Next product: a driverless counterbalanced stacker. Mid-size warehouses keep asking us for one because they can't staff the night shift. A lot of their pallets have closed bottoms, so nothing but the forks can go under the load. It has to take 1,500 kg at a 500 mm load centre up 3,000 mm, in 30 seconds or less, and do the long runs at 1.5 m/s. Pallets are 800 x 1,200 and 1,000 x 1,200. The forks must hang on a standard ISO 2328 class 2 carriage so customers can swap them. Count on 120,000 full-load lifts to the top over its life.

The sites are indoors on level concrete, no ramps. Keep it under 2.9 m long with the forks and 1.35 m wide. It has to pass 2.25 m doors with the mast down and stay under 4.3 m beams with the forks up. When it turns on the spot, the tail must stay within 1.5 m of the turning centre. Empty weight is 3,000 kg at most, and it comes off the lorry by crane in one piece. It runs on 24 V and charges itself at docks the customers already have; their contact head meets the truck's side, centred 498 mm above the floor. ISO 3691-4 applies.

We'll build 200 a year, and I want the build cost under $30,000. Remember we're a plate and sheet-metal shop: nothing longer than 850 mm fits our mill, and there's no money for hard moulds or casting patterns.

The designer's answer:

## What 1,500 kg asks of the truck

The fork face sits 133 mm ahead of the load axle, so the load centre is 633 mm ahead: 1,500 × 0.633 = 950 kg m of tipping moment. The load wheels end 28 mm behind the fork face, so only the forks enter a closed pallet.

The pieces as sized add up to about 2,600 kg. I state that mass and use it for wheel loads; a planning figure of 2,325 kg would fall 275 kg short.

## Layouts weighed

| Choice | Taken | Set aside | Why it loses |
|---|---|---|---|
| Mast | Two nested stages, forks chained 2:1 | One stage | Rails about 3.5 m tall when lowered; doors are 2.25 m |
| Lift | Two rams outside the rails, 50 mm rods | One central ram, 71 mm rod at equal pressure | Stands where the carriage cable crosses its sheave |
| Drive | One steered drive wheel at the rear | Two driven load wheels and a castor | Two traction drives with brakes instead of one and a 400 W steering servo, against the cost aim |
| Counterweight | Steel slabs | Cast iron | 151 l instead of 139 l for 1,090 kg, and a pattern |
| Large covers | Vacuum-formed ABS | Injection moulding | Needs hard moulds |

## Balancing it in a short body

Four slabs of 76 kg and four of 97 kg stand beside the drive unit; two of 198 kg lie under the battery. They give about 930 kg m behind the load axle. With the rest of the truck, the empty centre of gravity is estimated 572 mm behind that axle: 2,600 × 0.572 = 1,487 kg m, or 1.57 times the load's moment. A tilt test must confirm this.

## Turning inside 1.5 m

The drive wheel steers ±90° on a 1,000 mm wheelbase, so the truck turns about the middle of its load axle. The tail's farthest point is the bumper's 88 mm corner, centred 1,131 mm back and 507 mm out: 1,240 + 88 = 1,328 mm.

- **Drive:** rolling needs 4,100 × 9.81 × 0.02 × 0.125 = 101 N m. The motor gives 7.4 × 28 × 0.93 = 193 N m. Peak is 500 N m in a 600 N m gearbox.
- **Steering:** the empty truck puts 14.6 kN on the 80 mm tyre. Scrubbing on the spot needs about 0.6 × 14,600 × 0.08 / 4 = 175 N m. Servo, 50:1 gearhead and 84:18 gears give 1.27 × 233 × 0.85 = 252 N m.

The drive unit hangs on a crossed roller bearing in a 50 mm plate. Welding that plate in would pull its milled seats, so eight M10 screws hold it on shims.

## Lifting without rolling the crosshead

The rods lift 2 × (1,500 + 212) + 199 = 3,623 kg, or 35.5 kN. Two 50 mm rods have 3,927 mm², so the load stands on 90 bar. Friction should raise that to 100–106 bar; the relief valve opens at 120 bar, 47 kN.

Each rod is a 50 × 7.5 tube with 1,521 mm free at full lift. Taken as fixed at the gland and free at the top, it would buckle at 51 kN, against 17.8 kN carried.

The chains fall 74 mm ahead of and behind the sheave axis. That axis lies in the plane of the rods, so the chain pull doesn't roll the crosshead.

Carriage rollers are 340 mm apart. The load alone puts 14,700 × 0.647 / 0.34 / 2 = 14 kN on each, and about 15 kN with the forks. They run in hot-rolled mast profile.

## Wheels and forks

Each load wheel carries about 17.5 kN. At the 45 mm bearing seat, 50 mm from the tyre's middle, the stub axle bends at 98 MPa. It is alloy steel, so it is pressed into a bored block, not welded.

Fork notches lie 190, 240, 290 and 340 mm from the centreline. At 240 the outer flanks are at 290 mm, inside a Euro pallet's 300 mm opening edge. The model has the forks at 290, where they would hit its blocks; lock them at 240 for its 800 mm side.

## Pieces and how we make them

| Pieces | Material | Process | What it asks of the shape |
|---|---|---|---|
| Floor, sills, deck, foot and brace ties | S355 | Cut plate, welded | Tap the ties' bolt holes after welding |
| Side walls, bulkhead | S235 | Cut plate, welded | Flat outlines |
| Drive plate, axle blocks, fork bars | S355 | Milled | Longest is 800 mm |
| Counterweight | S235 | Flame-cut | 150 mm slabs on M20 rods and bolts |
| Ring gear, pinion | 42CrMo4 | Turned, hobbed, hardened | Stock on ground seats |
| Stub axles | 42CrMo4 | Turned | Press fit |
| Sheaves | C45 | Turned, tread induction-hardened | Ground bearing seat |
| Tower column | S235, 3 mm | Laser, brake | Open back |
| Doors, tower head's cover and ends | DC01, 2 mm | Laser; brake for the head | Flat doors, simple bends |
| Hood, console, rear cover | ABS, 3 mm | Vacuum-formed, routed | 3° draft |
| Charging plate | Acetal, brass | Milled; cut strips | Pockets for the contacts |

Bought: forged forks, mast profile, rams, chains, power pack, motors, gearbox, slewing bearing, battery, scanners and controllers.

## Seeing, stopping and moving cables

Safety scanners cover the rear corners. The truck may run at 1.5 m/s only body first with the forks below 300 mm; otherwise it is held to 0.3 m/s.

The carriage cable runs over a third sheave with a sprung tensioner. Motor phases hang in a loop over the steering axis. The pressure hose bends to 88 mm inside; 85 is its limit. Fork sensor leads lie in covered grooves.

## Building and servicing

1. Weld, drill and paint the frames; fit the load wheels.
2. Build the drive unit on the bench, bolt it in, and stack the rear slabs.
3. Nest the masts, fit rollers, sheaves and rams, and lower the mast in.
4. Raise the inner mast, bring in the carriage, and lower the mast over its rollers.
5. Fit floor slabs, hydraulics, electrics, tower, bumper, battery and covers.

The 110 kg battery slides out sideways on PTFE at about 110 N. Sheave pins draw out sideways.

## Check against the brief

| Target | Verdict |
|---|---|
| 1,500 kg at 500 mm | To be tested; estimated tipping margin 1.57 |
| 3,000 mm lift | Met, 2 × 1,500 |
| 30 s | To be tested at full load; 14 l/min gives 119 mm/s, 25 s |
| 1.5 m/s on long runs | To be tested; body first, 3,200 / 28 rpm on a 250 mm wheel gives 1.496 m/s, or 1.5 rounded |
| Closed pallets, both sizes | Entry met with the forks at 240; see the load limit below |
| ISO 2328 class 2 | Met, 407 mm carriage |
| 120,000 lifts | To be tested; estimate 150,000–200,000 |
| Length, width | Met: 2,625 of 2,900 and 1,190 of 1,350 mm |
| Height down, up | Met: 2,032 of 2,250 and, at the stop, 3,887 of 4,300 mm |
| Tail swing | Met, 1,328 mm |
| 3,000 kg | Met at about 2,600 kg; weigh the first truck |
| Crane lift | To be tested; M20 lifting points in both flanks, front slings on the mast |
| 24 V, dock at 498 mm | Voltage and height met. Fit not shown: the contacts lie 88 mm inside the bumper's flank; ask for the docks' reach, contact pattern, pilots and charging voltage |
| ISO 3691-4 | Not shown; work out the safety functions' performance levels, then test brakes, stability and detection of people |
| $30,000 | Not costed; price parts and hours at 200 a year before release. One drive unit, plate slabs, vacuum-formed covers and bought forks serve it |

Weak spots still open:

- An evenly loaded 1,200 mm-deep pallet centres at 600 mm. The same tipping moment then allows about 1,295 kg, and the pressure sensor reads weight, not its centre. So the truck sets any load over 1,295 kg down again, unless the pallet lidar has seen a 1,200 mm face; heavier pallets have to be taken from their long side. The 1,200 mm forks then stick out over 400 mm behind an 800 mm-deep pallet, so that space must be free. Whether the buyer's sites allow this has to be asked; no answer is in yet.
- Only the drive wheel brakes. Laden with the forks downhill, the truck should hold on about 5.6%, so it suits level floors only. Its laden stopping distance must be worked out to set the scanners' fields.
- The rail webs at the roller stubs limit the mast's life. A fatigue test must show that they outlast 120,000 full-load lifts, and set how often they are checked for cracks.
- At 106 bar the rods push 41.6 kN, slightly over the pump motor's continuous 40 kN. Its heating must be worked out from the buyer's lifts per hour; if it runs too hot, a larger motor must go in. Its temperature needs a test.

One need is missed so far: the crack checks have no interval, and the model below doesn't have one. The fatigue test has to show how many full-load lifts lie between the first crack that can be found and a break. No truck goes to a customer until the interval is set.

design.py (build123d, millimetres) builds the pieces and their assembly, and ends with product, the parts list, where each made piece names the folder of its shop programs. Its other words: bodies: what moves as one, the first standing still; joins: how the copies of a body hold; joints: a tree, each at 0 in the pose drawn; stops: copies that meet at the end of a range; couples: gears, screws, belts and cables; rolls: how it runs on the floor; springs: their two ends; cables: drawn only; order: each copy with the way it comes from, and how far; show: about six seconds of the product at work; along: threaded on before the wire is fixed; carries: the load of its use; yearly: how many are made in a year; spec: the ratings, loads, sizes and flows of such a product; drives: what moves each axis; tools: tool points with their payload. Part 1 of 6:

FILE: design.py
"""Driverless counterbalanced stacker, 1,500 kg to 3,000 mm.

X runs from the load axle toward the rear, Y across, Z up from the floor. Plates are drawn from that datum.
"""

import functools
import itertools
import math

from build123d import *


# ---- Threads
PITCH = {3: 0.5, 4: 0.7, 5: 0.8, 6: 1, 8: 1.25, 10: 1.5, 12: 1.75, 16: 2, 20: 2.5}
CLEAR = {3: 3.4, 4: 4.5, 5: 5.5, 6: 6.6, 8: 9, 10: 11, 12: 13.5, 16: 17.5, 20: 22}
SOCKET_HEAD = {3: 5.5, 4: 7, 5: 8.5, 6: 10, 8: 13, 10: 16, 12: 18, 16: 24, 20: 30}
KEY = {3: 2.5, 4: 3, 5: 4, 6: 5, 8: 6, 10: 8, 12: 10, 16: 14, 20: 17}
SMALL_KEY = {3: 2, 4: 2.5, 5: 3, 6: 4, 8: 5, 12: 8}
BUTTON_HEAD = {4: (7.6, 2.2), 5: (9.5, 2.75), 6: (10.5, 3.3)}
NUT = {5: (8, 4.7), 8: (13, 6.8), 12: (18, 6), 16: (24, 14.8), 20: (30, 18)}  # M12 is the thin nut
CLINCH = {3: (4.2, 6.3, 1.5), 4: (5.4, 7.9, 2), 5: (6.4, 8.7, 2)}  # self-clinching nuts: hole, body, height
FINE = {12: 1, 16: 1.5, 20: 1.5}  # pitch of proximity switches, glands and fork latches
SUNK_HEAD = 2.24  # ISO 10642 head, in thread diameters
DRILL_POINT, TAP_RUN_OUT = 0.3, 2.5  # in diameters and in pitches
PANEL_HOLE = 22.5  # IEC 60947-5-1 operators of 22 mm
DRIVE_TYRE_PRESS, LOAD_TYRE_PRESS, CAP_PRESS, AXLE_PRESS = 0.25, 0.15, 0.1, 0.03  # interference on the diameter
WHEEL_PRESS, PINION_PRESS, SHEAVE_PRESS = 0.01, 0.01, 0.02  # of the bearings; the load tyre closes its hub's seats by 0.02 more
TYRE_LEAD = 4  # lead-in of a hub for its tyre band
PILOT_PLAY = 0.04  # comes off a centring spigot
SIDES = (-1, 1)

# ---- Axes
WHEELBASE = 1000
STROKE = 1500  # inner mast; the chains double it at the forks
OVERRUN = 10  # of the carriage past its stroke, to its stops
STEER_RANGE = 90
FLAP_LEAN = 17

# ---- Chassis
HALF = 490  # half the body's width
SILL_LOW, SILL_TOP, SILL_T, SILL_FRONT, SILL_END = 55, 185, 25, -50, 978
SILL_START = 90  # behind the wheel, where the sill is butt-welded to the axle block
INSIDE = HALF - SILL_T
FLOOR_T, CROSS_T = 20, 25
FLOOR_TOP = SILL_LOW + FLOOR_T
FRONT_X, FRONT_T, FRONT_TOP = 285, 10, 1081
BAY_X = FRONT_X + FRONT_T
BULKHEAD_X, BULKHEAD_T, BULKHEAD_TOP = 815, 10, 1230
REAR_X = BULKHEAD_X + BULKHEAD_T
WALL_T, LEAN = 6, 2.5
WALL_OUTLINE = [(BAY_X, SILL_TOP), (1089, SILL_TOP), (1044, 1219, 10), (920, 1291, 20), (686, 1291, 22), (613, 1099, 45), (BAY_X, 1082)]
SUPPORT_T, SUPPORT_NOSE, SUPPORT_ARM = 20, -40, 239
SUPPORT_EDGE = [(247, FRONT_TOP, 35), (189, SUPPORT_ARM, 115)]
DECK_T, DECK_INSET, DECK_OPENING = 15, 2, 1150
DECK_LOW = SILL_TOP - DECK_T
CHEEK_Y, CHEEK_T, CHEEK_END = 200, 20, 1140  # drive bay
RECESS_AT, RECESS_ANGLE, RECESS_LENGTH, RECESS_T = (990, 489), 48, 90, 15
GROMMET_D, GROMMET_BORE = 80, 70  # cable ways through the bulkhead
POWER_WAY, SIGNAL_WAY, TOWER_WAY = (400, 880), (400, 1110), (0, 1185)
SMALL_GROMMET_D, SMALL_GROMMET_BORE = 32, 22  # ways through the front wall
HOSE_WAY, CARRIAGE_WAY, SWITCH_WAY, ENCODER_WAY = (0, 210), (-250, 1006), (230, 1006), (-425, 215)
GROMMET_LIP = 4
DECK_WAY, DECK_GROMMET, LEAD_GROMMET = (1156, 255), (32, 24), (9, 4.5)

# ---- Load wheels
WHEEL_D, WHEEL_W, HUB_D, WHEEL_GAP, CAP_T = 210, 100, 160, 5, 3
WHEEL_BEARING = (45, 100, 25)  # 6309-2RS C4
WHEEL_SPACER, DRIFT_PCD = 30, 130
AXLE_BORE, AXLE_GRIP, AXLE_LEAD = 50, 80, 1  # in the axle block
WHEEL_SEATS = (WHEEL_GAP, WHEEL_GAP + WHEEL_BEARING[2] + WHEEL_SPACER)
AXLE_END = WHEEL_SEATS[1] + WHEEL_BEARING[2]
END_WASHER_D, END_WASHER_T = 56, 10
GUARD_R, GUARD_T, GUARD_W, GUARD_FROM, GUARD_TO = 112, 12, 105, -18, 150

# ---- Drive and steering
DRIVE_D, DRIVE_W, DRIVE_HUB_D, DRIVE_WEB = 250, 80, 180, 15
DRIVE_PILOT, WHEEL_PCD, WHEEL_BOLTS = 60, 90, 5
LAY_OFFSET, HELICAL_RATIO, BEVEL_RATIO = 85, 5, 5.6
GEARBOX_TOP, HELICAL_Z, HELICAL_WHEEL, BEVEL_PINION, BEVEL_WHEEL = 310, (265, 290), 142, 24, 134
OUTPUT_FLANGE, OUTPUT_SHAFT, INPUT_SLEEVE, MOTOR_SHAFT, MOTOR_SHAFT_END = (116, 22), 45, 36, 22, 300
MODULE, RING_TEETH, PINION_TEETH, GEAR_W, BACKLASH, RING_HUB = 3, 84, 18, 25, 0.2, 3
PINION_BORE, KEY_W, KEY_TO = 20, 6, 12.8  # DIN 6885 key
PINION_BEARING, PINION_COLLAR, PINION_LIP = (35, 55, 21), 42, (50, 3)  # NA4907-2RS C3, close above the teeth
PINION_RELIEF = (34.4, 3)  # for the grinding wheel, at the bearing's shoulder
CIRCLIP, CIRCLIP_GROOVE, CIRCLIP_LAND = (41, 1.5, 6), (33, 1.6), 3  # DIN 471: outside, thickness, gap; it holds the bearing's inner ring
PIN_WASHER = (32, 5)
PINION_ANGLE, PINION_DISTANCE = 135, MODULE * (RING_TEETH + PINION_TEETH) / 2
PINION_AT = (WHEELBASE + PINION_DISTANCE * math.cos(math.radians(PINION_ANGLE)), PINION_DISTANCE * math.sin(math.radians(PINION_ANGLE)))
SLEW_BORE, SLEW_D, SLEW_W, SLEW_INNER_PCD, SLEW_OUTER_PCD, SLEW_BOLTS = 115, 240, 28, 139, 217, 12  # sizes of an RU178
SLEW_CLOCK = 15  # of the inner bolts
SLEW_Z = GEARBOX_TOP + GEAR_W + RING_HUB
SLEW_TOP = SLEW_Z + SLEW_W
GEARBOX_SPIGOT, ADAPTER_SPIGOT = 42, 10  # both centre in the bore of the slewing bearing
PLATE_T, PLATE_WEB, PLATE_HOLE = 50, 21, 190  # the web is what stays above the bearing's recess
PLATE_RECESS = SLEW_D + 0.15  # centres the bearing's outer ring
PLATE_TOP = SLEW_TOP + PLATE_WEB
PLATE_Z = PLATE_TOP - PLATE_T
PLATE_SHIMS = (10.5, 20, 2)  # each pack is made up between 0 and 4 mm, so that the welded cheeks don't twist the plate
CHEEK_TOP = PLATE_Z - PLATE_SHIMS[2]
PLATE_SCREWS = [(x, s * (CHEEK_Y + CHEEK_T / 2)) for s in SIDES for x in (860, 945, 1030, 1115)]
ADAPTER_H, ADAPTER_D, ADAPTER_NECK, ADAPTER_SINK = 48, 210, 170, 11
MOTOR_Z, MOTOR_D, MOTOR_H, MOTOR_FLANGE, MOTOR_PCD, MOTOR_PILOT = SLEW_TOP + ADAPTER_H, 170, 240, 12, 192, 100
ROTOR_D, ROTOR_Z, BRAKE_D, BRAKE_H, ENCODER_D, ENCODER_H = 90, (45, 195), 110, 55, 58, 35
TERMINAL_BOX, MOTOR_GLANDS, MOTOR_GLAND_H, STUD_H = (58, 92, 42, 35), [(75, y) for y in (-26, 0, 26)], 22, 8
SERVO_FLANGE, SERVO_FLANGE_T, SERVO_PCD, SERVO_PILOT, SERVO_H = 90, 10, 100, 70, 250
SERVO_SHAFT, SERVO_SHOULDER, SERVO_SEAT, SERVO_NOSE = 50, 8, 7, 6  # from the flange: end of the shaft, its shoulder, floor of the pilot's seat, face of the pilot
PINION_LENGTH, PINION_SEAT = PLATE_TOP - SERVO_SHOULDER - GEARBOX_TOP, PLATE_Z + PINION_LIP[1] - GEARBOX_TOP
CIRCLIP_Z = PINION_SEAT + PINION_BEARING[2]
BLOCK = (20, 30, 25)  # round a proximity switch
STOP_LENGTH, STOP_SCREWS = 90, (18, 63)  # from the switch outward, where the plate has its full thickness
LUG_Z, STOP_AT, HOME_X = PLATE_TOP + BLOCK[2] / 2, (-23, 122), 140
LUG_FLAT, LUG_SLEEVE, PROXIMITY_LENGTH = 104, 11, 36

# ---- Counterweight
SLAB_T, SLABS = 150, 4
SLAB_OUTLINE = [(830, 225, 10), (1140, 225, 10), (1125, 385, 30), (1075, 448, 30), (830, 448, 10)]
SLAB_WING = [(955, 225, 15), (955, 130, 10), (1140, 130, 10), (1140, 225)]  # the upper half of the slabs reaches in beside the motor
SLAB_RODS, ROD_LENGTH = [(890, 290), (1050, 290)], 670
FLOOR_SLAB, FLOOR_SLAB_AT = (370, 458), (625, 230)
FLOOR_SLAB_BOLTS = [(165, -130), (165, 130)]
TRAY_Z = FLOOR_TOP + SLAB_T

# ---- Mast
RAIL_LOW, RAIL_TOP = FLOOR_TOP, 2008
RAIL_LENGTH, RAIL_MID = RAIL_TOP - RAIL_LOW, (RAIL_TOP + RAIL_LOW) / 2
WEB_W, WEB_T, FLANGE_W, FLANGE_T, ROOT_R, NOTCH_LENGTH = 80, 10, 70, 15, 4, 200  # rolled mast profile; its tracks stay bare and are greased
INNER_X, OUTER_X = 56, 81
INNER_Y, OUTER_Y = 272, 323
INNER_BACK, OUTER_BACK = INNER_X + WEB_W / 2 + FLANGE_T, OUTER_X + WEB_W / 2 + FLANGE_T
RAIL_SIDE = OUTER_Y + FLANGE_W / 2
ROLLER, ROLLER_END, ROLLER_ROOM = (35, 79.6, 25), 45, OUTER_Y - INNER_Y - WEB_T  # mast rollers and their stubs
STUB_SPIGOT, STUB_BASE, STUB_STEP, STUB_BEVEL, PAD_D = 16.25, 50, 8, 7, 44  # the base is bevelled for a groove weld, with a 3 mm fillet over it
ROLLER_SHIMS = (45, 2)  # DIN 988; each pack is made up between 0 and 4 mm to suit the welded frames, and takes up wear
ROLLER_SEAT, PAD_PLAY, PAD_WEAR, PAD_BOSS = STUB_STEP + ROLLER_SHIMS[1], 0.5, 3, 2
PAD_T = ROLLER_ROOM - ROLLER_SEAT - ROLLER[2] - PAD_PLAY
TIE_HALF, TIE_T = 430, 20
FOOT_BOLTS = [(s * y, z) for s in SIDES for y, z in ((385, 105), (385, 155), (180, 130))]
KEY_HOLE = 25  # lets a key through the front wall to the foot bolts
BRACE_BOLTS = [(s * 400, z) for s in SIDES for z in (885, 1010)]
BRACE_HOLE, BRACE_WASHER = 22, (17, 40, 6)  # DIN 7349; the bolts float 3 mm each way
BRACE_SHIMS = (50, 17, 3)  # each pack is made up between 0 and 6 mm, to set the mast plumb
BRACE_T, BRACE_TIE, BRACE_X = 15, (850, 1045), FRONT_X - BRACE_SHIMS[2] - TIE_T
BRACE_OUTLINE = [(OUTER_BACK, 838), (146, 838), (212, 867, 50), (BRACE_X, 856), (BRACE_X, 1039), (169, 1017, 32), (146, 1052), (OUTER_BACK, 1052)]
BRACE_SLOT_AT, BRACE_SLOT, BRACE_TILT, BRACE_SPLIT = (200, 943), (86, 42), 15, 4
BOW_T, BOW_R = 15, 30
UPPER_TIE_X, UPPER_TIE_Z = (124, 228), (1698, 1798)
ANCHOR_BAR_X, ANCHOR_BAR_Z, ANCHOR_BAR_T = 195, 1753, 50
INNER_TIE, INNER_TIE_Z = (560, 120, 15), (260, 1310)
VANE, VANE_Z = (40, 30, 6), 235  # trips the lift switch 10 before the end of the stroke
HEAD_HALF, HEAD_BACK = 443, 208
HEAD_PROFILE = [(50, RAIL_TOP), (50, 1873, 22), (124, 1879, 15), (160, 1908), (HEAD_BACK, 1938), (HEAD_BACK + 10, 1938), (HEAD_BACK + 10, RAIL_TOP)]
CROSSHEAD_Z, CROSSHEAD_T = 1956, 50
HEAD_LUG, HEAD_LUG_T, HEAD_LUG_TOE, HEAD_LUG_Y = (100, 180), 20, 20, OUTER_Y - FLANGE_W / 2 - 6  # gusset between rail and crosshead
CYLINDER_X, CYLINDER_Y, CYLINDER_D, CYLINDER_Z, CYLINDER_LENGTH = 88, 388, 64, 285, 1650
SHEAVE_X = CYLINDER_X  # the chains pull in the plane in which the rods push
SHEAVE_Z, SHEAVE_D, SHEAVE_TREAD, SHEAVE_W, SHEAVE_RIM, SHEAVE_DISH = 1873, 148, 136, 34, 4, (116, 1)
SHEAVE_BEARING, SHEAVE_ROOM, SHEAVE_CHEEK_T, SHEAVE_CHEEK_R = (25, 62, 25.4), 38, 12, 33  # 3305-2RS C3
SHEAVE_SHIMS, SHEAVE_HOLE = (35, 1), 25.3  # DIN 988 shims and the pin's play take up the pull of the cheeks' welds
CHAIN_Y, CHAIN_H = 140, 12  # LH0846 leaf chain
SHEAVE_YS, CHAIN_R = (-CHAIN_Y, 0, CHAIN_Y), (SHEAVE_TREAD + CHAIN_H) / 2
ANCHOR_EYE, ANCHOR_PINS, ANCHOR_SHANK = (18, 24), (8, 23), 170
ANCHOR_HEAD = ANCHOR_PINS[1] + ANCHOR_EYE[0] / 2  # stays outside the sheave's rim with the mast lowered
CABLE_D, CABLE_LOOP, GLAND_H = 7, 1540, 25  # carriage cable
CABLE_R = (SHEAVE_TREAD + CABLE_D) / 2
TENSIONER, TENSIONER_PINS, SHOULDER_SCREW = (25, 90, 20), 60, (10, 100)  # follows the stretch and wear of the chains
SPRING_WIRE, SPRING_D, SPRING_COILS, SPRING_FREE, SPRING_FITTED = 1.2, 15, 14, 90, 65
CYLINDER_BORE, ROD_D, ROD_WALL, CYLINDER_BASE, PISTON_H = 56, 50, 7.5, 30, 62  # plunger cylinder: the piston only guides, and the oil acts on the rod
CYLINDER_CAP, PIPE_SOCKET, HOSE_NIPPLE, HOSE_TILT = (28, 72), 15, 30, 25
HOSE_D, HOSE_R, HOSE_KNEE_X = 14, 95, 410  # pressure hose EN 857 1SC DN8, which may be bent to an inside radius of 85
BLEED_Z, BLEED_ANGLE, BLEED_SEAT, BLEED_THREAD = 1872, 58, 34, 5  # at the top of the oil, under the rod's seal
SEAT_T, PORT_Z, PIPE_X, PIPE_D, PIPE_WALL, PIPE_START, PIPE_END = 40, 335, 155, 10, 1.5, 117, 12
PIPE_BAR_H, PIPE_BAR_T, PIPE_CLAMP_Y = 40, 6, 70
PIPE_CLAMP, PIPE_CLAMP_SCREWS, PIPE_CLAMP_SINK = (30, 37, 13), 20, 7  # half of a DIN 3015 clamp
CLAMP_Z, CLAMP_H, CLAMP_T, CLAMP_BORE, CLAMP_WRAP = 1623, 70, 4, 80, 250
CLAMP_END, CLAMP_EAR_Y, CLAMP_SCREW_X, CLAMP_SCREW_Z, CLAMP_LUG_W, RIB_T = 166, 370, 150, 20, 40, 6
GUIDE_SIZE, GUIDE_WALL, GUIDE_Z, GUIDE_MITRE = 25, 3, (1085, 1670), 30
ENCODER_PLATE, ENCODER_PLATE_T, ENCODER_BODY = (-43, 68, SILL_TOP, 334), 3, (-32, 52, 243, 330)
ENCODER_HOLES = [(x, z) for x in (-21, 46) for z in (252, 319)]
WIRE_X, WIRE_Y, WIRE_EYE_Z = -24, -400, 384

# ---- Carriage and forks: ISO 2328 class 2A
BAR_FRONT, BAR_T, BAR_H, BAR_HALF = -93, 40, 100, 400
BAR_BACK, BAR_X = BAR_FRONT + BAR_T, BAR_FRONT + BAR_T / 2
CARRIAGE_LOW, CARRIAGE_H, LIP_T, LIP_H = 76, 407, 16, 13
CARRIAGE_TOP = CARRIAGE_LOW + CARRIAGE_H
NOTCH_W, NOTCHES = 16, (-340, -290, -240, -190, 0, 190, 240, 290, 340)
BAR_SCREW_Y = 40  # flap hinge and pallet lidar
CARRIER_T, CARRIER_TOP, CARRIER_BACK, CARRIER_ROLLERS = 25, 468, 95, (120, 460)  # inside the mast
CARRIER_Y = INNER_Y - WEB_T / 2 - ROLLER_ROOM
CARRIAGE_STOP = (25, 20, 40)  # meets the crosshead while the rollers are still in the rails
CHAIN_BEAM, CHAIN_BEAM_Z, TAKE_UP = (50, 40), 160, 60  # the anchors stand clear, to take up wear of the chains
FORK_W, FORK_T, FORK_Y, FORK_LOW, FORK_TOP, FORK_LENGTH, HEEL_R = 100, 40, 290, 1, 536, 1200, (20, 38)
FORK_FACE = BAR_FRONT - FORK_T
TIP_LENGTH, TIP_MARK, TIP_WALL, TIP_DEPTH, TIP_WINDOW, TIP_POCKET_END = 183, 4, 6, 32, 50, -60
TIP_X = FORK_FACE - FORK_LENGTH + TIP_LENGTH
TIP_HOLES = [(x, z) for x in (-134, -122) for z in (8, 20)]
SENSOR_NOSE, SENSOR_BACK, SENSOR_Z = 19, -114, (4, 29)
SENSOR_PLUG, SENSOR_PLUG_Z = (10, 28), 15  # M8 plug, inside the pocket
GROOVE, GROOVE_OFFSET, GROOVE_R, GROOVE_START, GROOVE_TOP = (12, 8), 5, 30, -80, 290  # the sensor's lead lies in the inner flank, near the neutral line
FORK_COVER, FORK_COVER_PLAY, FORK_COVER_RUN, FORK_SCREW_OFFSET = (30, 3), 0.3, 16, 8  # lies flush in a rebate over the groove
BLADE_SCREWS, BLADE_SCREW_PITCH, SHANK_SCREWS = 6, 200, (110, 290)  # none in the heel
FORK_COVER_HOLE, FORK_COVER_FLOAT = 4.8, 2  # ISO 273 coarse; play each way in the cover's slots, and at its ends
FORK_COVER_SINK = (SUNK_HEAD * 4 - FORK_COVER_HOLE) / 2
HOOK_BACK, LOCK_X = -58, -84
LOCK_PIN, LOCK_LIFT, LOCK_THREAD, FORK_STOP_X, FORK_STOP_Y = 10, 12, 25, -65, 130
BACKREST_X, BACKREST_BAR, BACKREST_TOP, BACKREST_HALF, BACKREST_R = -118, (10, 40), 877, 475, 40
BACKREST_MID = BACKREST_X + BACKREST_BAR[1] / 2
BACKREST_PLATE_T, BACKREST_PLATE_Z, BACKREST_JOG, BACKREST_END = 10, (241, 615), (360, 450), 330
BACKREST_BOLT_X, BACKREST_BOLT_Z, SLATS = -72, (271, 451), 7
SLAT_PITCH = (2 * BAR_HALF + BACKREST_PLATE_T) / (SLATS - 1)  # the outer slats stand on the side plates
WIRE_ARM_X, WIRE_ARM_Y, WIRE_ARM_T, WIRE_ARM_DROP, WIRE_ARM_R = (-40, -9), 430, 5, 32, 5
FLAP_PIVOT, FLAP, FLAP_T, FLAP_OFFSET, FLAP_SCREW = (-119, 183), (240, 160), 3, 6, 25
HINGE_HALF, LEAF_T = 50, 5
JUNCTION, JUNCTION_AT, PALLET_LIDAR = (50, 90, 35), (-20, 330), (36, 64, 60)

# ---- Doors and side fittings
DOOR_AT, DOOR, DOOR_T, SEAM, DOOR_SCREWS = (595, 588), (418, 748), 2, 2, (380, 300)
STRIP_W = 30
HANDLE_Z, HANDLE, HANDLE_CUT = 905, (112, 44), (102, 34)
HATCH_AT, HATCH = (702, 488), (98, 118)
HATCH_AXIS, GOOSE_NECK = (763, 481), 21
OPERATOR_DEPTH, PANEL_NUT, LEGEND, KEY_BEZEL = 40, (30, 6), (54, 1), 14
STOP_BUTTON_AT, LAMP_AT, LIFT_EYE_AT, EYE_CAP = (934, 1211), (704, 1171), (774, 1249), (56, 2)
LIFT_THREAD, LIFTING_BLOCK_X, LIFTING_BLOCK_Z, LIFTING_BLOCK_T = 20, 735, (1070, 1277), 25  # takes a swivel hoist ring in place of the cap
CHARGER_AT, CHARGER, CHARGER_R, CONTACT_T, CONTACT_SINK = (940, 498), (140, 90, 15), 20, 6, 4
LONG_CONTACT, LONG_CONTACT_Z, LONG_CONTACT_PITCH = (100, 18), 30, 40
SHORT_CONTACT, SHORT_CONTACT_X, SHORT_CONTACT_PITCH, CONTACT_R = (45, 15), 35, 30, 3
CHARGER_SCREWS, CHARGER_BORE, CHARGER_SINK, CHARGER_WINDOW = (116, 35), 9.5, 6, (96, 80)
CONTACT_SLEEVE = (5.3, 10, 12)  # takes the current and the nut's pull past the plastic
STUD_NOTCH = 18  # keeps the wall 4 from the rearmost stud's sleeve
CONTACT_FACE = CHARGER[2] - CONTACT_SINK + CONTACT_T

# ---- Covers
SKIN, EDGE_R, BEVEL, DRAFT = 3, 8, 15, 3
HOOD_FRONT, HOOD_KNEE, HOOD_TOP, HOOD_LOW, HOOD_END, NOSE_RISE, HOOD_RISE = 296, (447, 1118), 1330, 1070, 874, 2.5, 40
HOOD_HALF, SEAM_ANGLE = 482, 52
HOOD_TRIM = [(625, HOOD_LOW), (700, 1280), (838, 1280), (HOOD_END, 1326)]  # behind the side walls
PEAK, CONSOLE_FALL, CONSOLE_LENGTH, CONSOLE_DEPTH = (888, HOOD_TOP), 30, 179, 58
DISPLAY_AT, DISPLAY, DISPLAY_DEPTH = (95, 200), (110, 170), 25
SELECTOR_AT, START_AT, KEY_AT = (90, -200), (122, -265), (153, -140)
COVER_AT, COVER_APEX, COVER_HALF, COVER_CORNER, COVER_ARC, COVER_SLOPE = (1091, 186), 128, 482, 70, 1800, 13
KNUCKLE, KNUCKLE_LEAN, KNUCKLE_R, REAR_STOP_RUN = (1181, 1065), 20, 35, 56
WINDOW, WINDOW_Z, WINDOW_R = (440, 86), 55, 20  # rear face
LIGHT_STRIP_Z, LIGHT_WIRE, LIGHT_WIRE_D = (290, 665), (4, 650), 6.5
TRIM_T, TAPE_T, TRIM_FRONT = 1.5, 1, 6  # the tape lets the ABS grow under the aluminium
TRIM_EDGE = [(420, 0), (215, 170, 200), (215, 815, 300), (470, 1030)]
RIB_Y, TOP_RIB_T, FOOT_Y, FOOT_Z, FOOT_W, FOOT_T, FOOT_GAP = 335, 10, 300, 38, 30, 3, 0.1  # cover fixings
HOOD_SCREW_RUNS, CONSOLE_SCREW_RUNS = (-95, 265), (135, 225)
GRILLE_X, GRILLE, GRILLE_T, FAN, FAN_Y, FAN_Z, FAN_PITCH = 1194, (470, 110), 2, (80, 25), 160, 245, 71.5
INTAKE, INTAKE_AT, INTAKE_PITCH = (120, 38), (170, 720), 105  # blows past the power pack and the computer, over the bulkhead and down the drives

# ---- Bumper and scanners
REAR_ARC, REAR_SLOPE = 2400, 10
SKIRT_FRONT, SKIRT_APEX, SKIRT_CORNER, SKIRT_T, SKIRT_NOTCH = 1080, 1231, 45, 3, 105
SKIRT_HALF, SKIRT_PILLAR = 565, 150  # the scanners' windows run round the rear as far as the pillar
BUMPER_Z, BUMPER_T, EDGE_D, EDGE_GRIP, EDGE_FRONT, EDGE_APEX, EDGE_CORNER = 59, 8, 25, 8, 967, 1273, 88
EDGE_HALF = HALF + GUARD_W  # as wide as the wheel guards
BUMPER_TOP = BUMPER_Z + BUMPER_T
BUMPER_SCREWS = [(x, CHEEK_Y + CHEEK_T / 2) for x in (1060, 1120)]
POST_X, POST_T = (1190, 1222), 15
POST_SCREW = (sum(POST_X) / 2, SKIRT_PILLAR - POST_T / 2)
SCANNER_SIZE, SCANNER_Z, REAR_LIDAR_X = 60, 108, 1182
SCANNER_AT, SCANNER_HEADING = (1123, 515), 45  # outside the flanks and facing the corners, so that the two fields meet at the bumper
REAR_LIDAR_SCREWS = [(REAR_LIDAR_X - 12, s * 20) for s in SIDES]
BRACKET_Z, BRACKET_H, BRACKET_T, BRACKET_LEG, BRACKET_SCREW_Z = 124, 84, 3, 98, 25
BRACKET_TOP, BRACKET_SLOT_Z, SCANNER_SCREW_X, SCANNER_PLUG_Z, SCANNER_PLUG_D = 160, 128, 14, 144, 18

# ---- Tower
TOWER_X, TOWER_BACK, TOWER_HALF, TOWER_FACET, TOWER_T, TOWER_TOP = 800, 938, 80, 35, 3, 1850
TOWER_BASE, TOWER_BASE_X, TOWER_BASE_T, TOWER_FOOT_T, TOWER_BOLTS = (180, 250), 870, 10, 8, (130, 210)
TOWER_LOW = BULKHEAD_TOP + TOWER_BASE_T + TOWER_FOOT_T
TOWER_SCREW_X, TOWER_SCREW_Z, TOWER_GAP, TOWER_WAY_D = 919, (1345, 1545, 1745), 4, 60
ANTENNA_AT, ANTENNA_STUD = (880, 1521), 13
CAB_X, CAB, CAB_FLOOR_T, CAB_T, CAB_R, CAB_KNEE, CAB_TAPER = 909, (180, 240, 120), 4, 2, 13, 46, 16  # the tower's head
CAB_Z, CAB_SCREWS = TOWER_TOP + CAB_FLOOR_T, (152, 204)
VENT, VENT_AT, VENT_ANGLE, VENT_PITCH, VENTS = (54, 8.5), (-8, 70), 58, 22, 5
LIDAR, LIDAR_WINDOW, LIDAR_HOLE, LIDAR_SCREWS = (100, 100, 36), (70, 62, 48), 78, 80
SPOT_X, SPOT_FOOT, SPOT_SCREW_Y, SPOT_WAY, SPOT_AT, SPOT_TILT = 984, (22, 60, 6), 22, 25, (1036, 1784), 27

# ---- Battery, hydraulics and electrics
BATTERY, BATTERY_Y, BATTERY_FLANGE, BATTERY_HANDLE_Z = (326, 590, 560), -135, (220, 26, 40), 380
TRAY_T, TRAY_H, TRAY_PLAY, TRAY_R = 4, 40, 1.5, 5
TRAY_STOP = BATTERY_Y + BATTERY[1] / 2 + BATTERY_FLANGE[2]
SLIDE, SLIDE_PITCH, SLIDE_SINK, SLIDE_SLEEVE = (40, 645, 6), 150, 1, (9, 16, 5.8)  # the sleeves take the pull of the battery's screws
BATTERY_Z = TRAY_Z + TRAY_T + SLIDE[2]
BATTERY_TOP = BATTERY_Z + BATTERY[2]
TRAY_SCREWS = [(x, y) for x in (480, 710) for y in (-400, -60)]
PLUG, PLUG_AT = (30, 50, 25), (690, -400)
PACK_AT, PACK_SCREW_Y, MANIFOLD_H, PUMP_MOTOR_H = (390, 330, 500), 41, 70, 260
TANK, FILLER_AT = (180, 230, 260), (55, 88)  # the cylinders take 5.9 l of it
MANIFOLD_HALF, VALVE, HOSE_PORT, PUMP_STUDS = 60, (15, -125, 35), (-45, -80, 35), [(20, -25), (20, 25)]
SENSOR_PORT, SENSOR_THREAD, SENSOR_LENGTH = (MANIFOLD_HALF, -25, 35), 12, 55  # pressure sensor, on the cylinders' side of the check valve
PANEL, PANEL_Z, PANEL_T, PANEL_SCREWS = (640, 320), 990, 10, (610, 290)
PANEL_X = REAR_X + PANEL_T
DRIVE_UNIT, CONTACTOR, FUSE, SERVO_DRIVE, CONVERTER = (180, 140, 60), (60, 70, 70), (120, 70, 30), (130, 90, 45), (130, 90, 45)
BUSBAR, RESISTOR = (50, 110, 20), (22, 50, 16)
TRACTION_AT, PUMP_AT, CHARGE_AT, RESISTOR_AT, BUSBAR_AT = (-95, 915), (135, 915), (-255, 925), (20, 915), (268, 925)
FUSE_AT, MAIN_AT, SECOND_AT, SERVO_DRIVE_AT, CONVERTER_AT = (-240, 1090), (-135, 1085), (-60, 1085), (55, 1085), (215, 1085)
BRIDGE_X, BRIDGE_Z, BRIDGE_W, BRIDGE_T, BRIDGE_SCREW_Z = 950, (785, 820, 895), 140, 6, 797  # grips the motor's phases where their loop begins
SHELF, SHELF_X, SHELF_Z, SHELF_T, SHELF_LIP, LEDGE, LEDGE_WALL, LEDGE_LENGTH = (510, 640), 555, 985, 3, 30, 30, 5, 600
SHELF_SCREWS, SHELF_WAYS, SHELF_WAY_D = (484, 560), [(365, -150), (365, 60)], 60
TIE_X, TIE_PITCH, TIES = 765, 70, 8  # pairs of slots for cable ties
COMPUTER, SAFETY, NETWORK, RADIO = (150, 200, 60), (110, 150, 70), (60, 150, 45), (70, 100, 35)
COMPUTER_AT, SAFETY_AT, NETWORK_AT, RADIO_AT, BOARD_AT = (490, 160), (690, -200), (690, 10), (690, 200), (510, -130)
EAR, EAR_T = 8, 4  # mounting ears of bought units
BOARD, BOARD_T, BOARD_CORNER, BOARD_HOLES, STANDOFF = (110, 200), 2, 3, (100, 190), 10
PLUG_PITCH, PLUG_ROW, PLUG_H = 20, 44, 9
PLUG_ROWS = (("carriage", "pressure", "valve", "lift", "pilots", "speaker", "fan", "strip"),
             ("lamps", "charge", "spotlight", "safety", "supply", "computer", "network", "radio", "drives"))


# ---- Geometry

def polar(r, angle, centre=(0, 0)):
    return (centre[0] + r * math.cos(math.radians(angle)), centre[1] + r * math.sin(math.radians(angle)))


def along(point, angle, run, depth=0):
    """The point that lies run along a line at that angle, and depth below it."""
    return polar(depth, angle - 90, polar(run, angle, point))


def tan(angle):
    return math.tan(math.radians(angle))


def grid(size, centre=(0, 0)):
    return [(centre[0] + a * size[0] / 2, centre[1] + b * size[1] / 2) for a in SIDES for b in SIDES]


def oblong(size, radius, centre):
    return [(*grid(size, centre)[k], radius) for k in (0, 2, 3, 1)]


def ring(d, count, start=0, centre=(0, 0)):
    return [polar(d / 2, start + 360 * k / count, centre) for k in range(count)]


def row(count, pitch, y=0):
    return [((k - (count - 1) / 2) * pitch, y) for k in range(count)]


def ears(size, centre=(0, 0)):
    """The two screws of a bought unit."""
    return [(centre[0], centre[1] + s * (size[1] / 2 + EAR)) for s in SIDES]


def both_halves(corners):
    """Corners at +Y, followed by their mirror image."""
    return corners + [(c[0], -c[1], *c[2:]) for c in corners[::-1]]


def mirrored(corners):
    """Corners at +X, followed by their mirror image."""
    return corners + [(-c[0], *c[1:]) for c in corners[::-1]]


def shifted(corners, distance, closed=False):
    """The corners of a line moved to its left; their radii follow."""
    out, count = [], len(corners)
    for k, corner in enumerate(corners):
        here = Vector(corner[:2])
        ways = [(here - Vector(corners[k - 1][:2])).normalized()] if closed or k else []
        ways += [(Vector(corners[(k + 1) % count][:2]) - here).normalized()] if closed or k < count - 1 else []
        a, b = (Vector(-w.Y, w.X) for w in (ways[0], ways[-1]))
        here += (a + b) * distance / (1 + a.dot(b))
        out.append((here.X, here.Y, *(r - math.copysign(1, a.cross(b).Z) * distance for r in corner[2:])))
    return out


def band(line, width, radius):
    """The corners of a band along a line; its ends have rounded corners."""
    right, left = ([(*edge[0], radius), *edge[1:-1], (*edge[-1], radius)] for edge in (shifted(line, s * width / 2) for s in SIDES))
    return right + left[::-1]


def rear_line(front, half, apex, corner, arc=REAR_ARC, slope=REAR_SLOPE, draft=0):
    """The rounded rear in plan, from the near side round to the far side."""
    peak = apex + arc * (1 / math.cos(math.radians(slope)) - 1)
    x = (peak - half * tan(slope)) / (1 - tan(draft) * tan(slope))
    near = [(front, front * tan(draft) - half), (x, x * tan(draft) - half, corner)]
    return near + [(peak, 0, arc)] + [(c[0], -c[1], *c[2:]) for c in near[::-1]]


def rounded_line(corners, close=False):
    with BuildLine(mode=Mode.PRIVATE) as line:
        FilletPolyline([c[:2] for c in corners], radius=[c[2] if len(c) > 2 else 0 for c in (corners if close else corners[1:-1])], close=close)
    return line.wire()


class Outline(BaseSketchObject):
    """A face through corners (x, y) or (x, y, radius)."""

    def __init__(self, corners, mode=Mode.ADD):
        face = Face(rounded_line(corners, close=True))
        super().__init__(face if face.normal_at().Z > 0 else -face, mode=mode)


class Strip(Outline):
    """The section of a bent sheet: one face runs through the corners, and the metal lies to its left."""

    def __init__(self, corners, thickness):
        super().__init__(corners + shifted(corners, thickness)[::-1])


class Teeth(BaseSketchObject):
    """A spur gear with 20 degree involute teeth."""

    def __init__(self, count):
        pitch, step = MODULE * count / 2, 360 / count
        base, tip, root = pitch * math.cos(math.radians(20)), pitch + MODULE, pitch - 1.25 * MODULE
        roll = lambda r: math.tan(a := math.acos(min(base / r, 1))) - a
        half = lambda r: math.degrees((math.pi * MODULE - 2 * BACKLASH) / (4 * pitch) + roll(pitch) - roll(r))
        radii, edges = [root + (tip - root) * k / 6 for k in range(7)], []
        for middle in (step * k for k in range(count)):
            rising, falling = ([Vector(polar(r, middle + s * half(r))) for r in radii[::-s]] for s in SIDES)
            edges += [Edge.make_spline(rising), Edge.make_line(rising[-1], falling[0]),
                      Edge.make_spline(falling), Edge.make_line(falling[-1], polar(root, middle + step - half(root)))]
        super().__init__(Face(Wire(edges)))


class Tapped(BasePartObject):
    """A blind thread along -Z, with its tap drill."""

    def __init__(self, d, depth):
        core, bottom = (d - PITCH[d]) / 2, depth + TAP_RUN_OUT * PITCH[d]
        section = [(0, 0), (d / 2, 0), (d / 2, depth), (core, depth), (core, bottom), (0, bottom + 2 * DRILL_POINT * core)]
        super().__init__(Solid.revolve(Face(Wire.make_polygon([(r, 0, -z) for r, z in section])), 360, Axis.Z), mode=Mode.SUBTRACT)


def sunk_hole(d, depth, below=0):
    """Seat of an ISO 10642 screw, whose head may lie below the face."""
    CounterSinkHole(CLEAR[d] / 2, SUNK_HEAD * d / 2 + below, depth + 1, 90)


def gland_hole():
    """A cable's way through a bar, tapped for an M16 x 1.5 gland."""
    CounterBoreHole((16 - FINE[16]) / 2, 16 / 2, 12)


def holes(points, d):
    with Locations(*points):
        Circle(d / 2, mode=Mode.SUBTRACT)


def block(x0, x1, y0, y1, z0, z1, mode=Mode.ADD):
    with Locations(((x0 + x1) / 2, (y0 + y1) / 2, (z0 + z1) / 2)):
        Box(x1 - x0, y1 - y0, z1 - z0, mode=mode)


def boss(d, z0, z1, x=0, y=0, mode=Mode.ADD):
    with Locations((x, y, (z0 + z1) / 2)):
        Cylinder(d / 2, z1 - z0, mode=mode)


def bore(d, z0, z1, x=0, y=0):
    boss(d, z0, z1, x, y, Mode.SUBTRACT)


def trimmed_sheet(line, height, thickness, *keep):
    """Bent sheet with square edges: its outer face is a line swept along Z, as far as that lies within the given solids."""
    faces = [Face.extrude(edge, (0, 0, height)) for edge in line.edges()]
    for solid in keep:
        faces = [part for face in faces if (common := face & solid) for part in common.faces()]
    return min((Solid.thicken(Shell(faces), s * thickness) for s in SIDES), key=lambda sheet: sheet.volume)


# ---- Places

LEFT, RIGHT, NEAR, FAR, DOWN, UP = (-1, 0, 0), (1, 0, 0), (0, -1, 0), (0, 1, 0), (0, 0, -1), (0, 0, 1)


def aim(at, way, x=None):
    """Z along way."""
    return Location(Plane(at, x or (FAR if abs(way[0]) == 1 else RIGHT if way[0] == 0 else FAR), way))


def side(y):
    """For a plate drawn in X and Z; its thickness runs from y toward the near side."""
    return aim((0, y, 0), NEAR)


def sides(y, thickness):
    return [side(-y), side(y + thickness)]


def across(x):
    """For a plate drawn in Y and Z; its thickness runs toward the rear."""
    return aim((x, 0, 0), RIGHT)


def flipped(z, thickness=0):
    """The near and the far copy of a piece drawn in plan on the far side."""
    return [Pos(0, 0, z + thickness) * Rot(180, 0, 0), Pos(0, 0, z)]


def outward(at, y, s):
    """On a side face, Z pointing out of it."""
    return aim((at[0], s * y, at[1]), (0, s, 0), (-s, 0, 0))


def sloped(at, angle, y=0):
    """On a face that rises toward the rear at that angle."""
    return Pos(at[0], y, at[1]) * Rot(0, -angle, 0)


def spot(place, *point):
    return tuple((place * Pos(*point)).position)


STEERING = Pos(WHEELBASE, 0, 0)
DRIVE_AXLE = aim((WHEELBASE, 0, DRIVE_D / 2), FAR)
SERVO = Pos(*PINION_AT, PLATE_TOP) * Rot(0, 0, PINION_ANGLE - 180)
AXLES = [outward((0, WHEEL_D / 2), HALF, s) for s in SIDES]
ROLLERS = ([aim((INNER_X, s * (OUTER_Y - WEB_T / 2), RAIL_TOP - ROLLER_END), (0, -s, 0)) for s in SIDES]
           + [aim((OUTER_X, s * (INNER_Y + WEB_T / 2), RAIL_LOW + ROLLER_END), (0, s, 0)) for s in SIDES]
           + [aim((INNER_X, s * CARRIER_Y, z), (0, s, 0)) for z in CARRIER_ROLLERS for s in SIDES])
SHEAVES = [aim((SHEAVE_X, y, SHEAVE_Z), NEAR if y < 0 else FAR) for y in SHEAVE_YS]  # the outer pins are drawn out toward the middle
CYLINDERS = [Pos(CYLINDER_X, s * CYLINDER_Y, CYLINDER_Z) for s in SIDES]
BLEEDS = [aim((*polar(BLEED_SEAT, s * BLEED_ANGLE), BLEED_Z - CYLINDER_Z), (*polar(1, s * BLEED_ANGLE), 0), UP) for s in SIDES]
ANCHORS = [Pos(SHEAVE_X + way * CHAIN_R, s * CHAIN_Y, z) for way, z in ((1, ANCHOR_BAR_Z + ANCHOR_BAR_T), (-1, CHAIN_BEAM_Z + CHAIN_BEAM[1] / 2 + TAKE_UP)) for s in SIDES]
TENSIONER_PLACE = Pos(SHEAVE_X + CABLE_R, 0, ANCHOR_BAR_Z - SPRING_FITTED)
TENSIONER_HOLES = [(0, s * TENSIONER_PINS / 2) for s in SIDES]
SHOULDER_SCREWS = [TENSIONER_PLACE * aim((*at, SPRING_FITTED), DOWN) for at in TENSIONER_HOLES]
GLANDS = [TENSIONER_PLACE, Pos(SHEAVE_X - CHAIN_R, 0, CHAIN_BEAM_Z + CHAIN_BEAM[1] / 2)]
STEER_BLOCKS = [*[aim((WHEELBASE + STOP_AT[0], s * STOP_AT[1], LUG_Z), RIGHT, (0, s, 0)) for s in SIDES], aim((WHEELBASE + HOME_X, 0, LUG_Z), LEFT)]
BLOCK_SCREWS = [spot(place, run, 0)[:2] for place in STEER_BLOCKS for run in STOP_SCREWS]
AXLE_ENDS = [axle * Pos(0, 0, -AXLE_GRIP) * Rot(180, 0, 0) for axle in AXLES]
LIFT_BLOCK = aim((OUTER_BACK + BLOCK[0] / 2, SWITCH_WAY[0], ANCHOR_BAR_Z - BLOCK[2] / 2), LEFT)
PROXIMITIES = [place * Pos(0, 0, BLOCK[0] / 2 + out) for place, out in zip(STEER_BLOCKS + [LIFT_BLOCK], (-1, -1, 1, 2))]
TIPS = [Pos(TIP_X, s * FORK_Y, FORK_LOW) for s in SIDES]
LOCKS = [Pos(LOCK_X, s * FORK_Y, FORK_TOP) for s in SIDES]
FORK_PLACES = [side(s * FORK_Y) for s in SIDES]

FORK_HEEL = (FORK_FACE + FORK_T / 2, FORK_LOW + FORK_T / 2, GROOVE_R)
GROOVE_LINE = shifted([(TIP_X + GROOVE_START, FORK_HEEL[1]), FORK_HEEL, (FORK_HEEL[0], GROOVE_TOP)], -GROOVE_OFFSET)
REBATE, FORK_COVER_OUTLINE = (band([(TIP_X + GROOVE_START - run, FORK_HEEL[1]), FORK_HEEL, (FORK_HEEL[0], GROOVE_TOP + run)], FORK_COVER[0] - 2 * play, GROOVE[0] / 2)
                              for run, play in ((FORK_COVER_RUN, 0), (FORK_COVER_RUN - FORK_COVER_FLOAT, FORK_COVER_PLAY)))
FORK_SCREWS = ([(TIP_X + TIP_POCKET_END + 12 + k * BLADE_SCREW_PITCH, FORK_HEEL[1] + FORK_SCREW_OFFSET) for k in range(BLADE_SCREWS)]
               + [(FORK_HEEL[0] - FORK_SCREW_OFFSET, z) for z in SHANK_SCREWS])
FORK_SEATS = FORK_SCREWS[BLADE_SCREWS - 1:BLADE_SCREWS + 1]  # on either side of the heel
FORK_SLOTS = [Location(at, 0 if k < BLADE_SCREWS else 90) for k, at in enumerate(FORK_SCREWS) if at not in FORK_SEATS]
FLANK_SCREWS = [[aim((*at, s * FORK_W / 2), (0, 0, s)) for at in FORK_SCREWS] for s in SIDES]  # on the near and the far fork, as these are drawn
FLAP_HINGE = Pos(FLAP_PIVOT[0], 0, FLAP_PIVOT[1])
FLAP_PLACE = FLAP_HINGE * Rot(0, FLAP_LEAN, 0) * aim((-FLAP_OFFSET, 0, 0), LEFT, NEAR)
CHARGER_PLACE = outward(CHARGER_AT, HALF, -1)
LONG_CONTACTS = [(0, s * LONG_CONTACT_Z) for s in SIDES]
SHORT_CONTACTS = [(s * SHORT_CONTACT_X, 0) for s in SIDES]
CONTACT_SCREWS = [(s * LONG_CONTACT_PITCH, z) for _, z in LONG_CONTACTS for s in SIDES] + [(x - SHORT_CONTACT_PITCH / 2, z) for x, z in SHORT_CONTACTS]
CONTACT_STUDS = LONG_CONTACTS + [(x + SHORT_CONTACT_PITCH / 2, z) for x, z in SHORT_CONTACTS]
DOOR_HOLES = [(DOOR_AT[0] + s * DOOR_SCREWS[0] / 2, DOOR_AT[1] + k * DOOR_SCREWS[1]) for s in SIDES for k in (-1, 0, 1)]
CONSOLE = sloped(PEAK, -CONSOLE_FALL)
COVER = sloped(COVER_AT, LEAN)
REAR_STOP = sloped(along(KNUCKLE, 90 + KNUCKLE_LEAN, REAR_STOP_RUN), KNUCKLE_LEAN - 90)
STOPS = [*[outward(STOP_BUTTON_AT, HALF, s) for s in SIDES], REAR_STOP]
LAMPS = [outward(LAMP_AT, HALF, s) for s in SIDES]
SWITCHES = [CONSOLE * Pos(*at) for at in (SELECTOR_AT, START_AT, KEY_AT)]
HOOD_SCREWS = [sloped(along(HOOD_KNEE, rise, run), rise, s * RIB_Y) for rise, run in zip((NOSE_RISE, HOOD_RISE), HOOD_SCREW_RUNS) for s in SIDES]
SLOPE_SCREWS = [CONSOLE * Pos(run, s * RIB_Y, 0) for run in CONSOLE_SCREW_RUNS for s in SIDES]
FOOT_ANGLE = math.degrees(math.asin(FOOT_Y / COVER_ARC))
FOOT_SCREWS = [COVER * aim((*polar(COVER_ARC, s * FOOT_ANGLE, (COVER_APEX - COVER_ARC, 0)), FOOT_Z), (*polar(1, s * FOOT_ANGLE), 0), UP) for s in SIDES]
RECESS_MID = polar(RECESS_LENGTH / 2, -RECESS_ANGLE, RECESS_AT)
RECESSES = [aim((RECESS_MID[0], s * RECESS_MID[1], BRACKET_Z), (*polar(1, s * (90 - RECESS_ANGLE)), 0), UP) for s in SIDES]
RECESS_SCREW = polar(-RECESS_T / 2, 90 - RECESS_ANGLE, RECESS_MID)
SCANNERS = [Pos(SCANNER_AT[0], s * SCANNER_AT[1], SCANNER_Z) * Rot(0, 0, s * SCANNER_HEADING) for s in SIDES]
SCANNER_SEATS = [place * aim((0, -s * SCANNER_SIZE / 2, 0), (0, -s, 0)) for s, place in zip(SIDES, SCANNERS)]
PACK = Pos(*PACK_AT)
PRESSURE_SENSOR = PACK * aim(SENSOR_PORT, RIGHT)
BATTERY_PLACE = Pos(DOOR_AT[0], BATTERY_Y, BATTERY_Z)
CAB_PLACE = Pos(CAB_X, 0, CAB_Z)
FANS = [aim((GRILLE_X, s * FAN_Y, FAN_Z), LEFT) for s in SIDES]
FAN_SCREWS = [at for s in SIDES for at in grid((FAN_PITCH, FAN_PITCH), (s * FAN_Y, FAN_Z))[::3]]
INTAKE_PLACE, INTAKE_SCREWS = across(BAY_X) * Pos(*INTAKE_AT), grid((INTAKE_PITCH, INTAKE_PITCH), INTAKE_AT)
DRIVE_STUDS, CONTACTOR_STUDS = row(2, 120, 45) + row(3, 45, -45) + row(5, 30), row(2, 32, 12) + row(2, 32, -20)
PANEL_UNITS = {"traction": (DRIVE_UNIT, TRACTION_AT, DRIVE_STUDS), "pump": (DRIVE_UNIT, PUMP_AT, DRIVE_STUDS), "main": (CONTACTOR, MAIN_AT, CONTACTOR_STUDS),
               "second": (CONTACTOR, SECOND_AT, CONTACTOR_STUDS), "charge": (CONTACTOR, CHARGE_AT, CONTACTOR_STUDS), "fuse": (FUSE, FUSE_AT, row(4, 28, 17) + row(4, 28, -17)),
               "steering": (SERVO_DRIVE, SERVO_DRIVE_AT, row(3, 40, 22) + row(6, 20, -22)), "converter": (CONVERTER, CONVERTER_AT, row(4, 28)),
               "precharge": (RESISTOR, RESISTOR_AT, [(0, -14), (0, 14)]), "minus": (BUSBAR, BUSBAR_AT, [at for z, _ in row(4, 26) for at in row(2, 26, z)])}
PHASES = [(TRACTION_AT[0] + y, TRACTION_AT[1] + z) for y, z in DRIVE_STUDS[2:5]]
BRIDGE_SCREWS = [(TRACTION_AT[0] + y, z) for y, z in row(2, 100, BRIDGE_SCREW_Z)]
SAFETY_PORTS = ("supply", "network", "height", "valve in", "valve out", "near scanner", "far scanner", "near stop", "far stop", "rear stop", "edge", "speed", "angle", "pump",
                "main coil", "second coil", "mirrors", "brake in", "brake out", "traction", "steering", "reset", "mode", "charge in", "charge out", "charge mirror")
SHELF_UNITS = {"computer": (COMPUTER, COMPUTER_AT, row(3, 30, -70)), "safety": (SAFETY, SAFETY_AT, [(x, y) for x, _ in row(4, 26) for y, _ in row(7, 20)]),
               "network": (NETWORK, NETWORK_AT, grid((26, 100)) + row(2, 26)), "radio": (RADIO, RADIO_AT, grid((30, 50)))}
JUNCTION_PORTS = [(0, -30), *grid((24, 30), (0, 14))]
PANEL_UNIT_SCREWS = [point for size, at, _ in PANEL_UNITS.values() for point in ears(size, at)]
SHELF_UNIT_SCREWS = [point for size, at, _ in SHELF_UNITS.values() for point in ears(size, at)]
BOARD_PLUGS = {name: (s * PLUG_ROW, y) for s, names in zip(SIDES, PLUG_ROWS) for name, (y, _) in zip(names, row(len(names), PLUG_PITCH))}
BULKHEAD_WAYS = [(s * y, z) for y, z in (POWER_WAY, SIGNAL_WAY) for s in SIDES]
FRONT_WAYS = [HOSE_WAY, CARRIAGE_WAY, SWITCH_WAY, ENCODER_WAY]
BATTERY_SCREWS = grid((SLIDE_PITCH, BATTERY[1] + 28), (DOOR_AT[0], BATTERY_Y))
SLIDES = [Pos(DOOR_AT[0] + s * SLIDE_PITCH / 2, -FLOOR_SLAB[1], TRAY_Z + TRAY_T) for s in SIDES]
SLIDE_SCREWS = [(0, FLOOR_SLAB[1] + BATTERY_Y + y) for y, _ in row(3, 260)]
FLOOR_BOLTS = [(FLOOR_SLAB_AT[0] + x, s * FLOOR_SLAB_AT[1] + y) for s in SIDES for x, y in FLOOR_SLAB_BOLTS]
PACK_SCREWS = [(PACK_AT[1] + s * PACK_SCREW_Y, PACK_AT[2] + MANIFOLD_H / 2) for s in SIDES]
SPOT_LENS = sloped((SPOT_AT[0] - SPOT_X, SPOT_AT[1] - TOWER_TOP), -90 - SPOT_TILT)
SPOTLIGHT = Pos(SPOT_X, 0, TOWER_TOP)
LIDAR_PLACE = CAB_PLACE * Pos(0, 0, CAB[2] - CAB_T)
TOWER_SCREWS = [outward((TOWER_SCREW_X, z), TOWER_HALF, s) for s in SIDES for z in TOWER_SCREW_Z]
ANTENNAS = [outward(ANTENNA_AT, TOWER_HALF, s) for s in SIDES]
OIL_CROSS = Pos(PIPE_X, 0, PORT_Z) * Rot(0, -HOSE_TILT, 0)
MOTOR = STEERING * Pos(0, 0, MOTOR_Z)
LUG = STEERING * aim((LUG_FLAT, 0, LUG_Z), RIGHT)
HATCH_HINGE = Pos(HATCH_AXIS[0], -HATCH_AXIS[1], HATCH_AT[1])
JUNCTION_PLACE = outward(JUNCTION_AT, CARRIER_T - CARRIER_Y, 1)
PALLET_LIDAR_PLACE = aim((BAR_X, 0, CARRIAGE_TOP - BAR_H), DOWN)
ON_PANEL, ON_SHELF = across(PANEL_X), Pos(0, 0, SHELF_Z)
BOARD_PLACE = ON_SHELF * Pos(*BOARD_AT, STANDOFF)
PINION = SERVO * Pos(0, 0, GEARBOX_TOP - PLATE_TOP)
OVER = Rot(180, 0, 0)


# ---- Chassis

def make_sill():
    with BuildPart() as p:
        with BuildSketch():
            Outline([(SILL_START, SILL_LOW), (SILL_END, SILL_LOW), (SILL_END, SILL_TOP), (SILL_START, SILL_TOP)])
        extrude(amount=SILL_T)
    return p.part


def axle_block_blank():
    with BuildPart() as p:
        with BuildSketch():
            Outline([(SILL_FRONT, SILL_LOW, 45), (SILL_START, SILL_LOW), (SILL_START, SILL_TOP), (SILL_FRONT, SILL_TOP, 10)])
        extrude(amount=AXLE_GRIP)
    return p.part


def make_axle_block():
    """The sill's nose. Its seams to sill and mast support lie 55 or more from the bore, which has a lead-in at each end, so that the block fits either side."""
    with BuildPart() as p:
        add(axle_block_blank())
        bore(AXLE_BORE, 0, AXLE_GRIP, y=WHEEL_D / 2)
        chamfer(p.edges().filter_by(GeomType.CIRCLE).filter_by(lambda e: e.is_closed), AXLE_LEAD)
    return p.part


def make_floor():
    with BuildPart() as p:
        with BuildSketch():
            Outline(both_halves([(OUTER_BACK, INSIDE), (BULKHEAD_X, INSIDE)]))
            holes(FLOOR_BOLTS, 20)
        extrude(amount=FLOOR_T)
    return p.part


def make_cross_plate():
    with BuildPart() as p:
        with BuildSketch():
            with Locations((0, (FLOOR_TOP + SILL_TOP) / 2)):
                Rectangle(2 * (INSIDE - SUPPORT_T), SILL_TOP - FLOOR_TOP)
            holes(FOOT_BOLTS, CLEAR[16])
        extrude(amount=CROSS_T)
    return p.part


def make_mast_support():
    with BuildPart() as p:
        with BuildSketch():
            Outline([(SUPPORT_NOSE, SILL_TOP), (SILL_START, SILL_TOP), (SILL_START, FLOOR_TOP), (FRONT_X, FLOOR_TOP), (FRONT_X, FRONT_TOP), *SUPPORT_EDGE, (SUPPORT_NOSE, SUPPORT_ARM, 10)])
        extrude(amount=SUPPORT_T)
    return p.part


def make_front_wall():
    with BuildPart() as p:
        with BuildSketch():
            Outline(mirrored([(INSIDE, FLOOR_TOP), (INSIDE, SILL_TOP), (HALF, SILL_TOP), (HALF, FRONT_TOP, 5)]))
            holes(FOOT_BOLTS, KEY_HOLE)
            holes(BRACE_BOLTS, BRACE_HOLE)
            holes(PACK_SCREWS, CLEAR[10])
            holes(FRONT_WAYS, SMALL_GROMMET_D)
            holes(INTAKE_SCREWS, CLEAR[4])
            with Locations(INTAKE_AT), GridLocations(18, 0, 6, 1):
                SlotOverall(88, FRONT_T, rotation=90, mode=Mode.SUBTRACT)
        extrude(amount=FRONT_T)
    return p.part
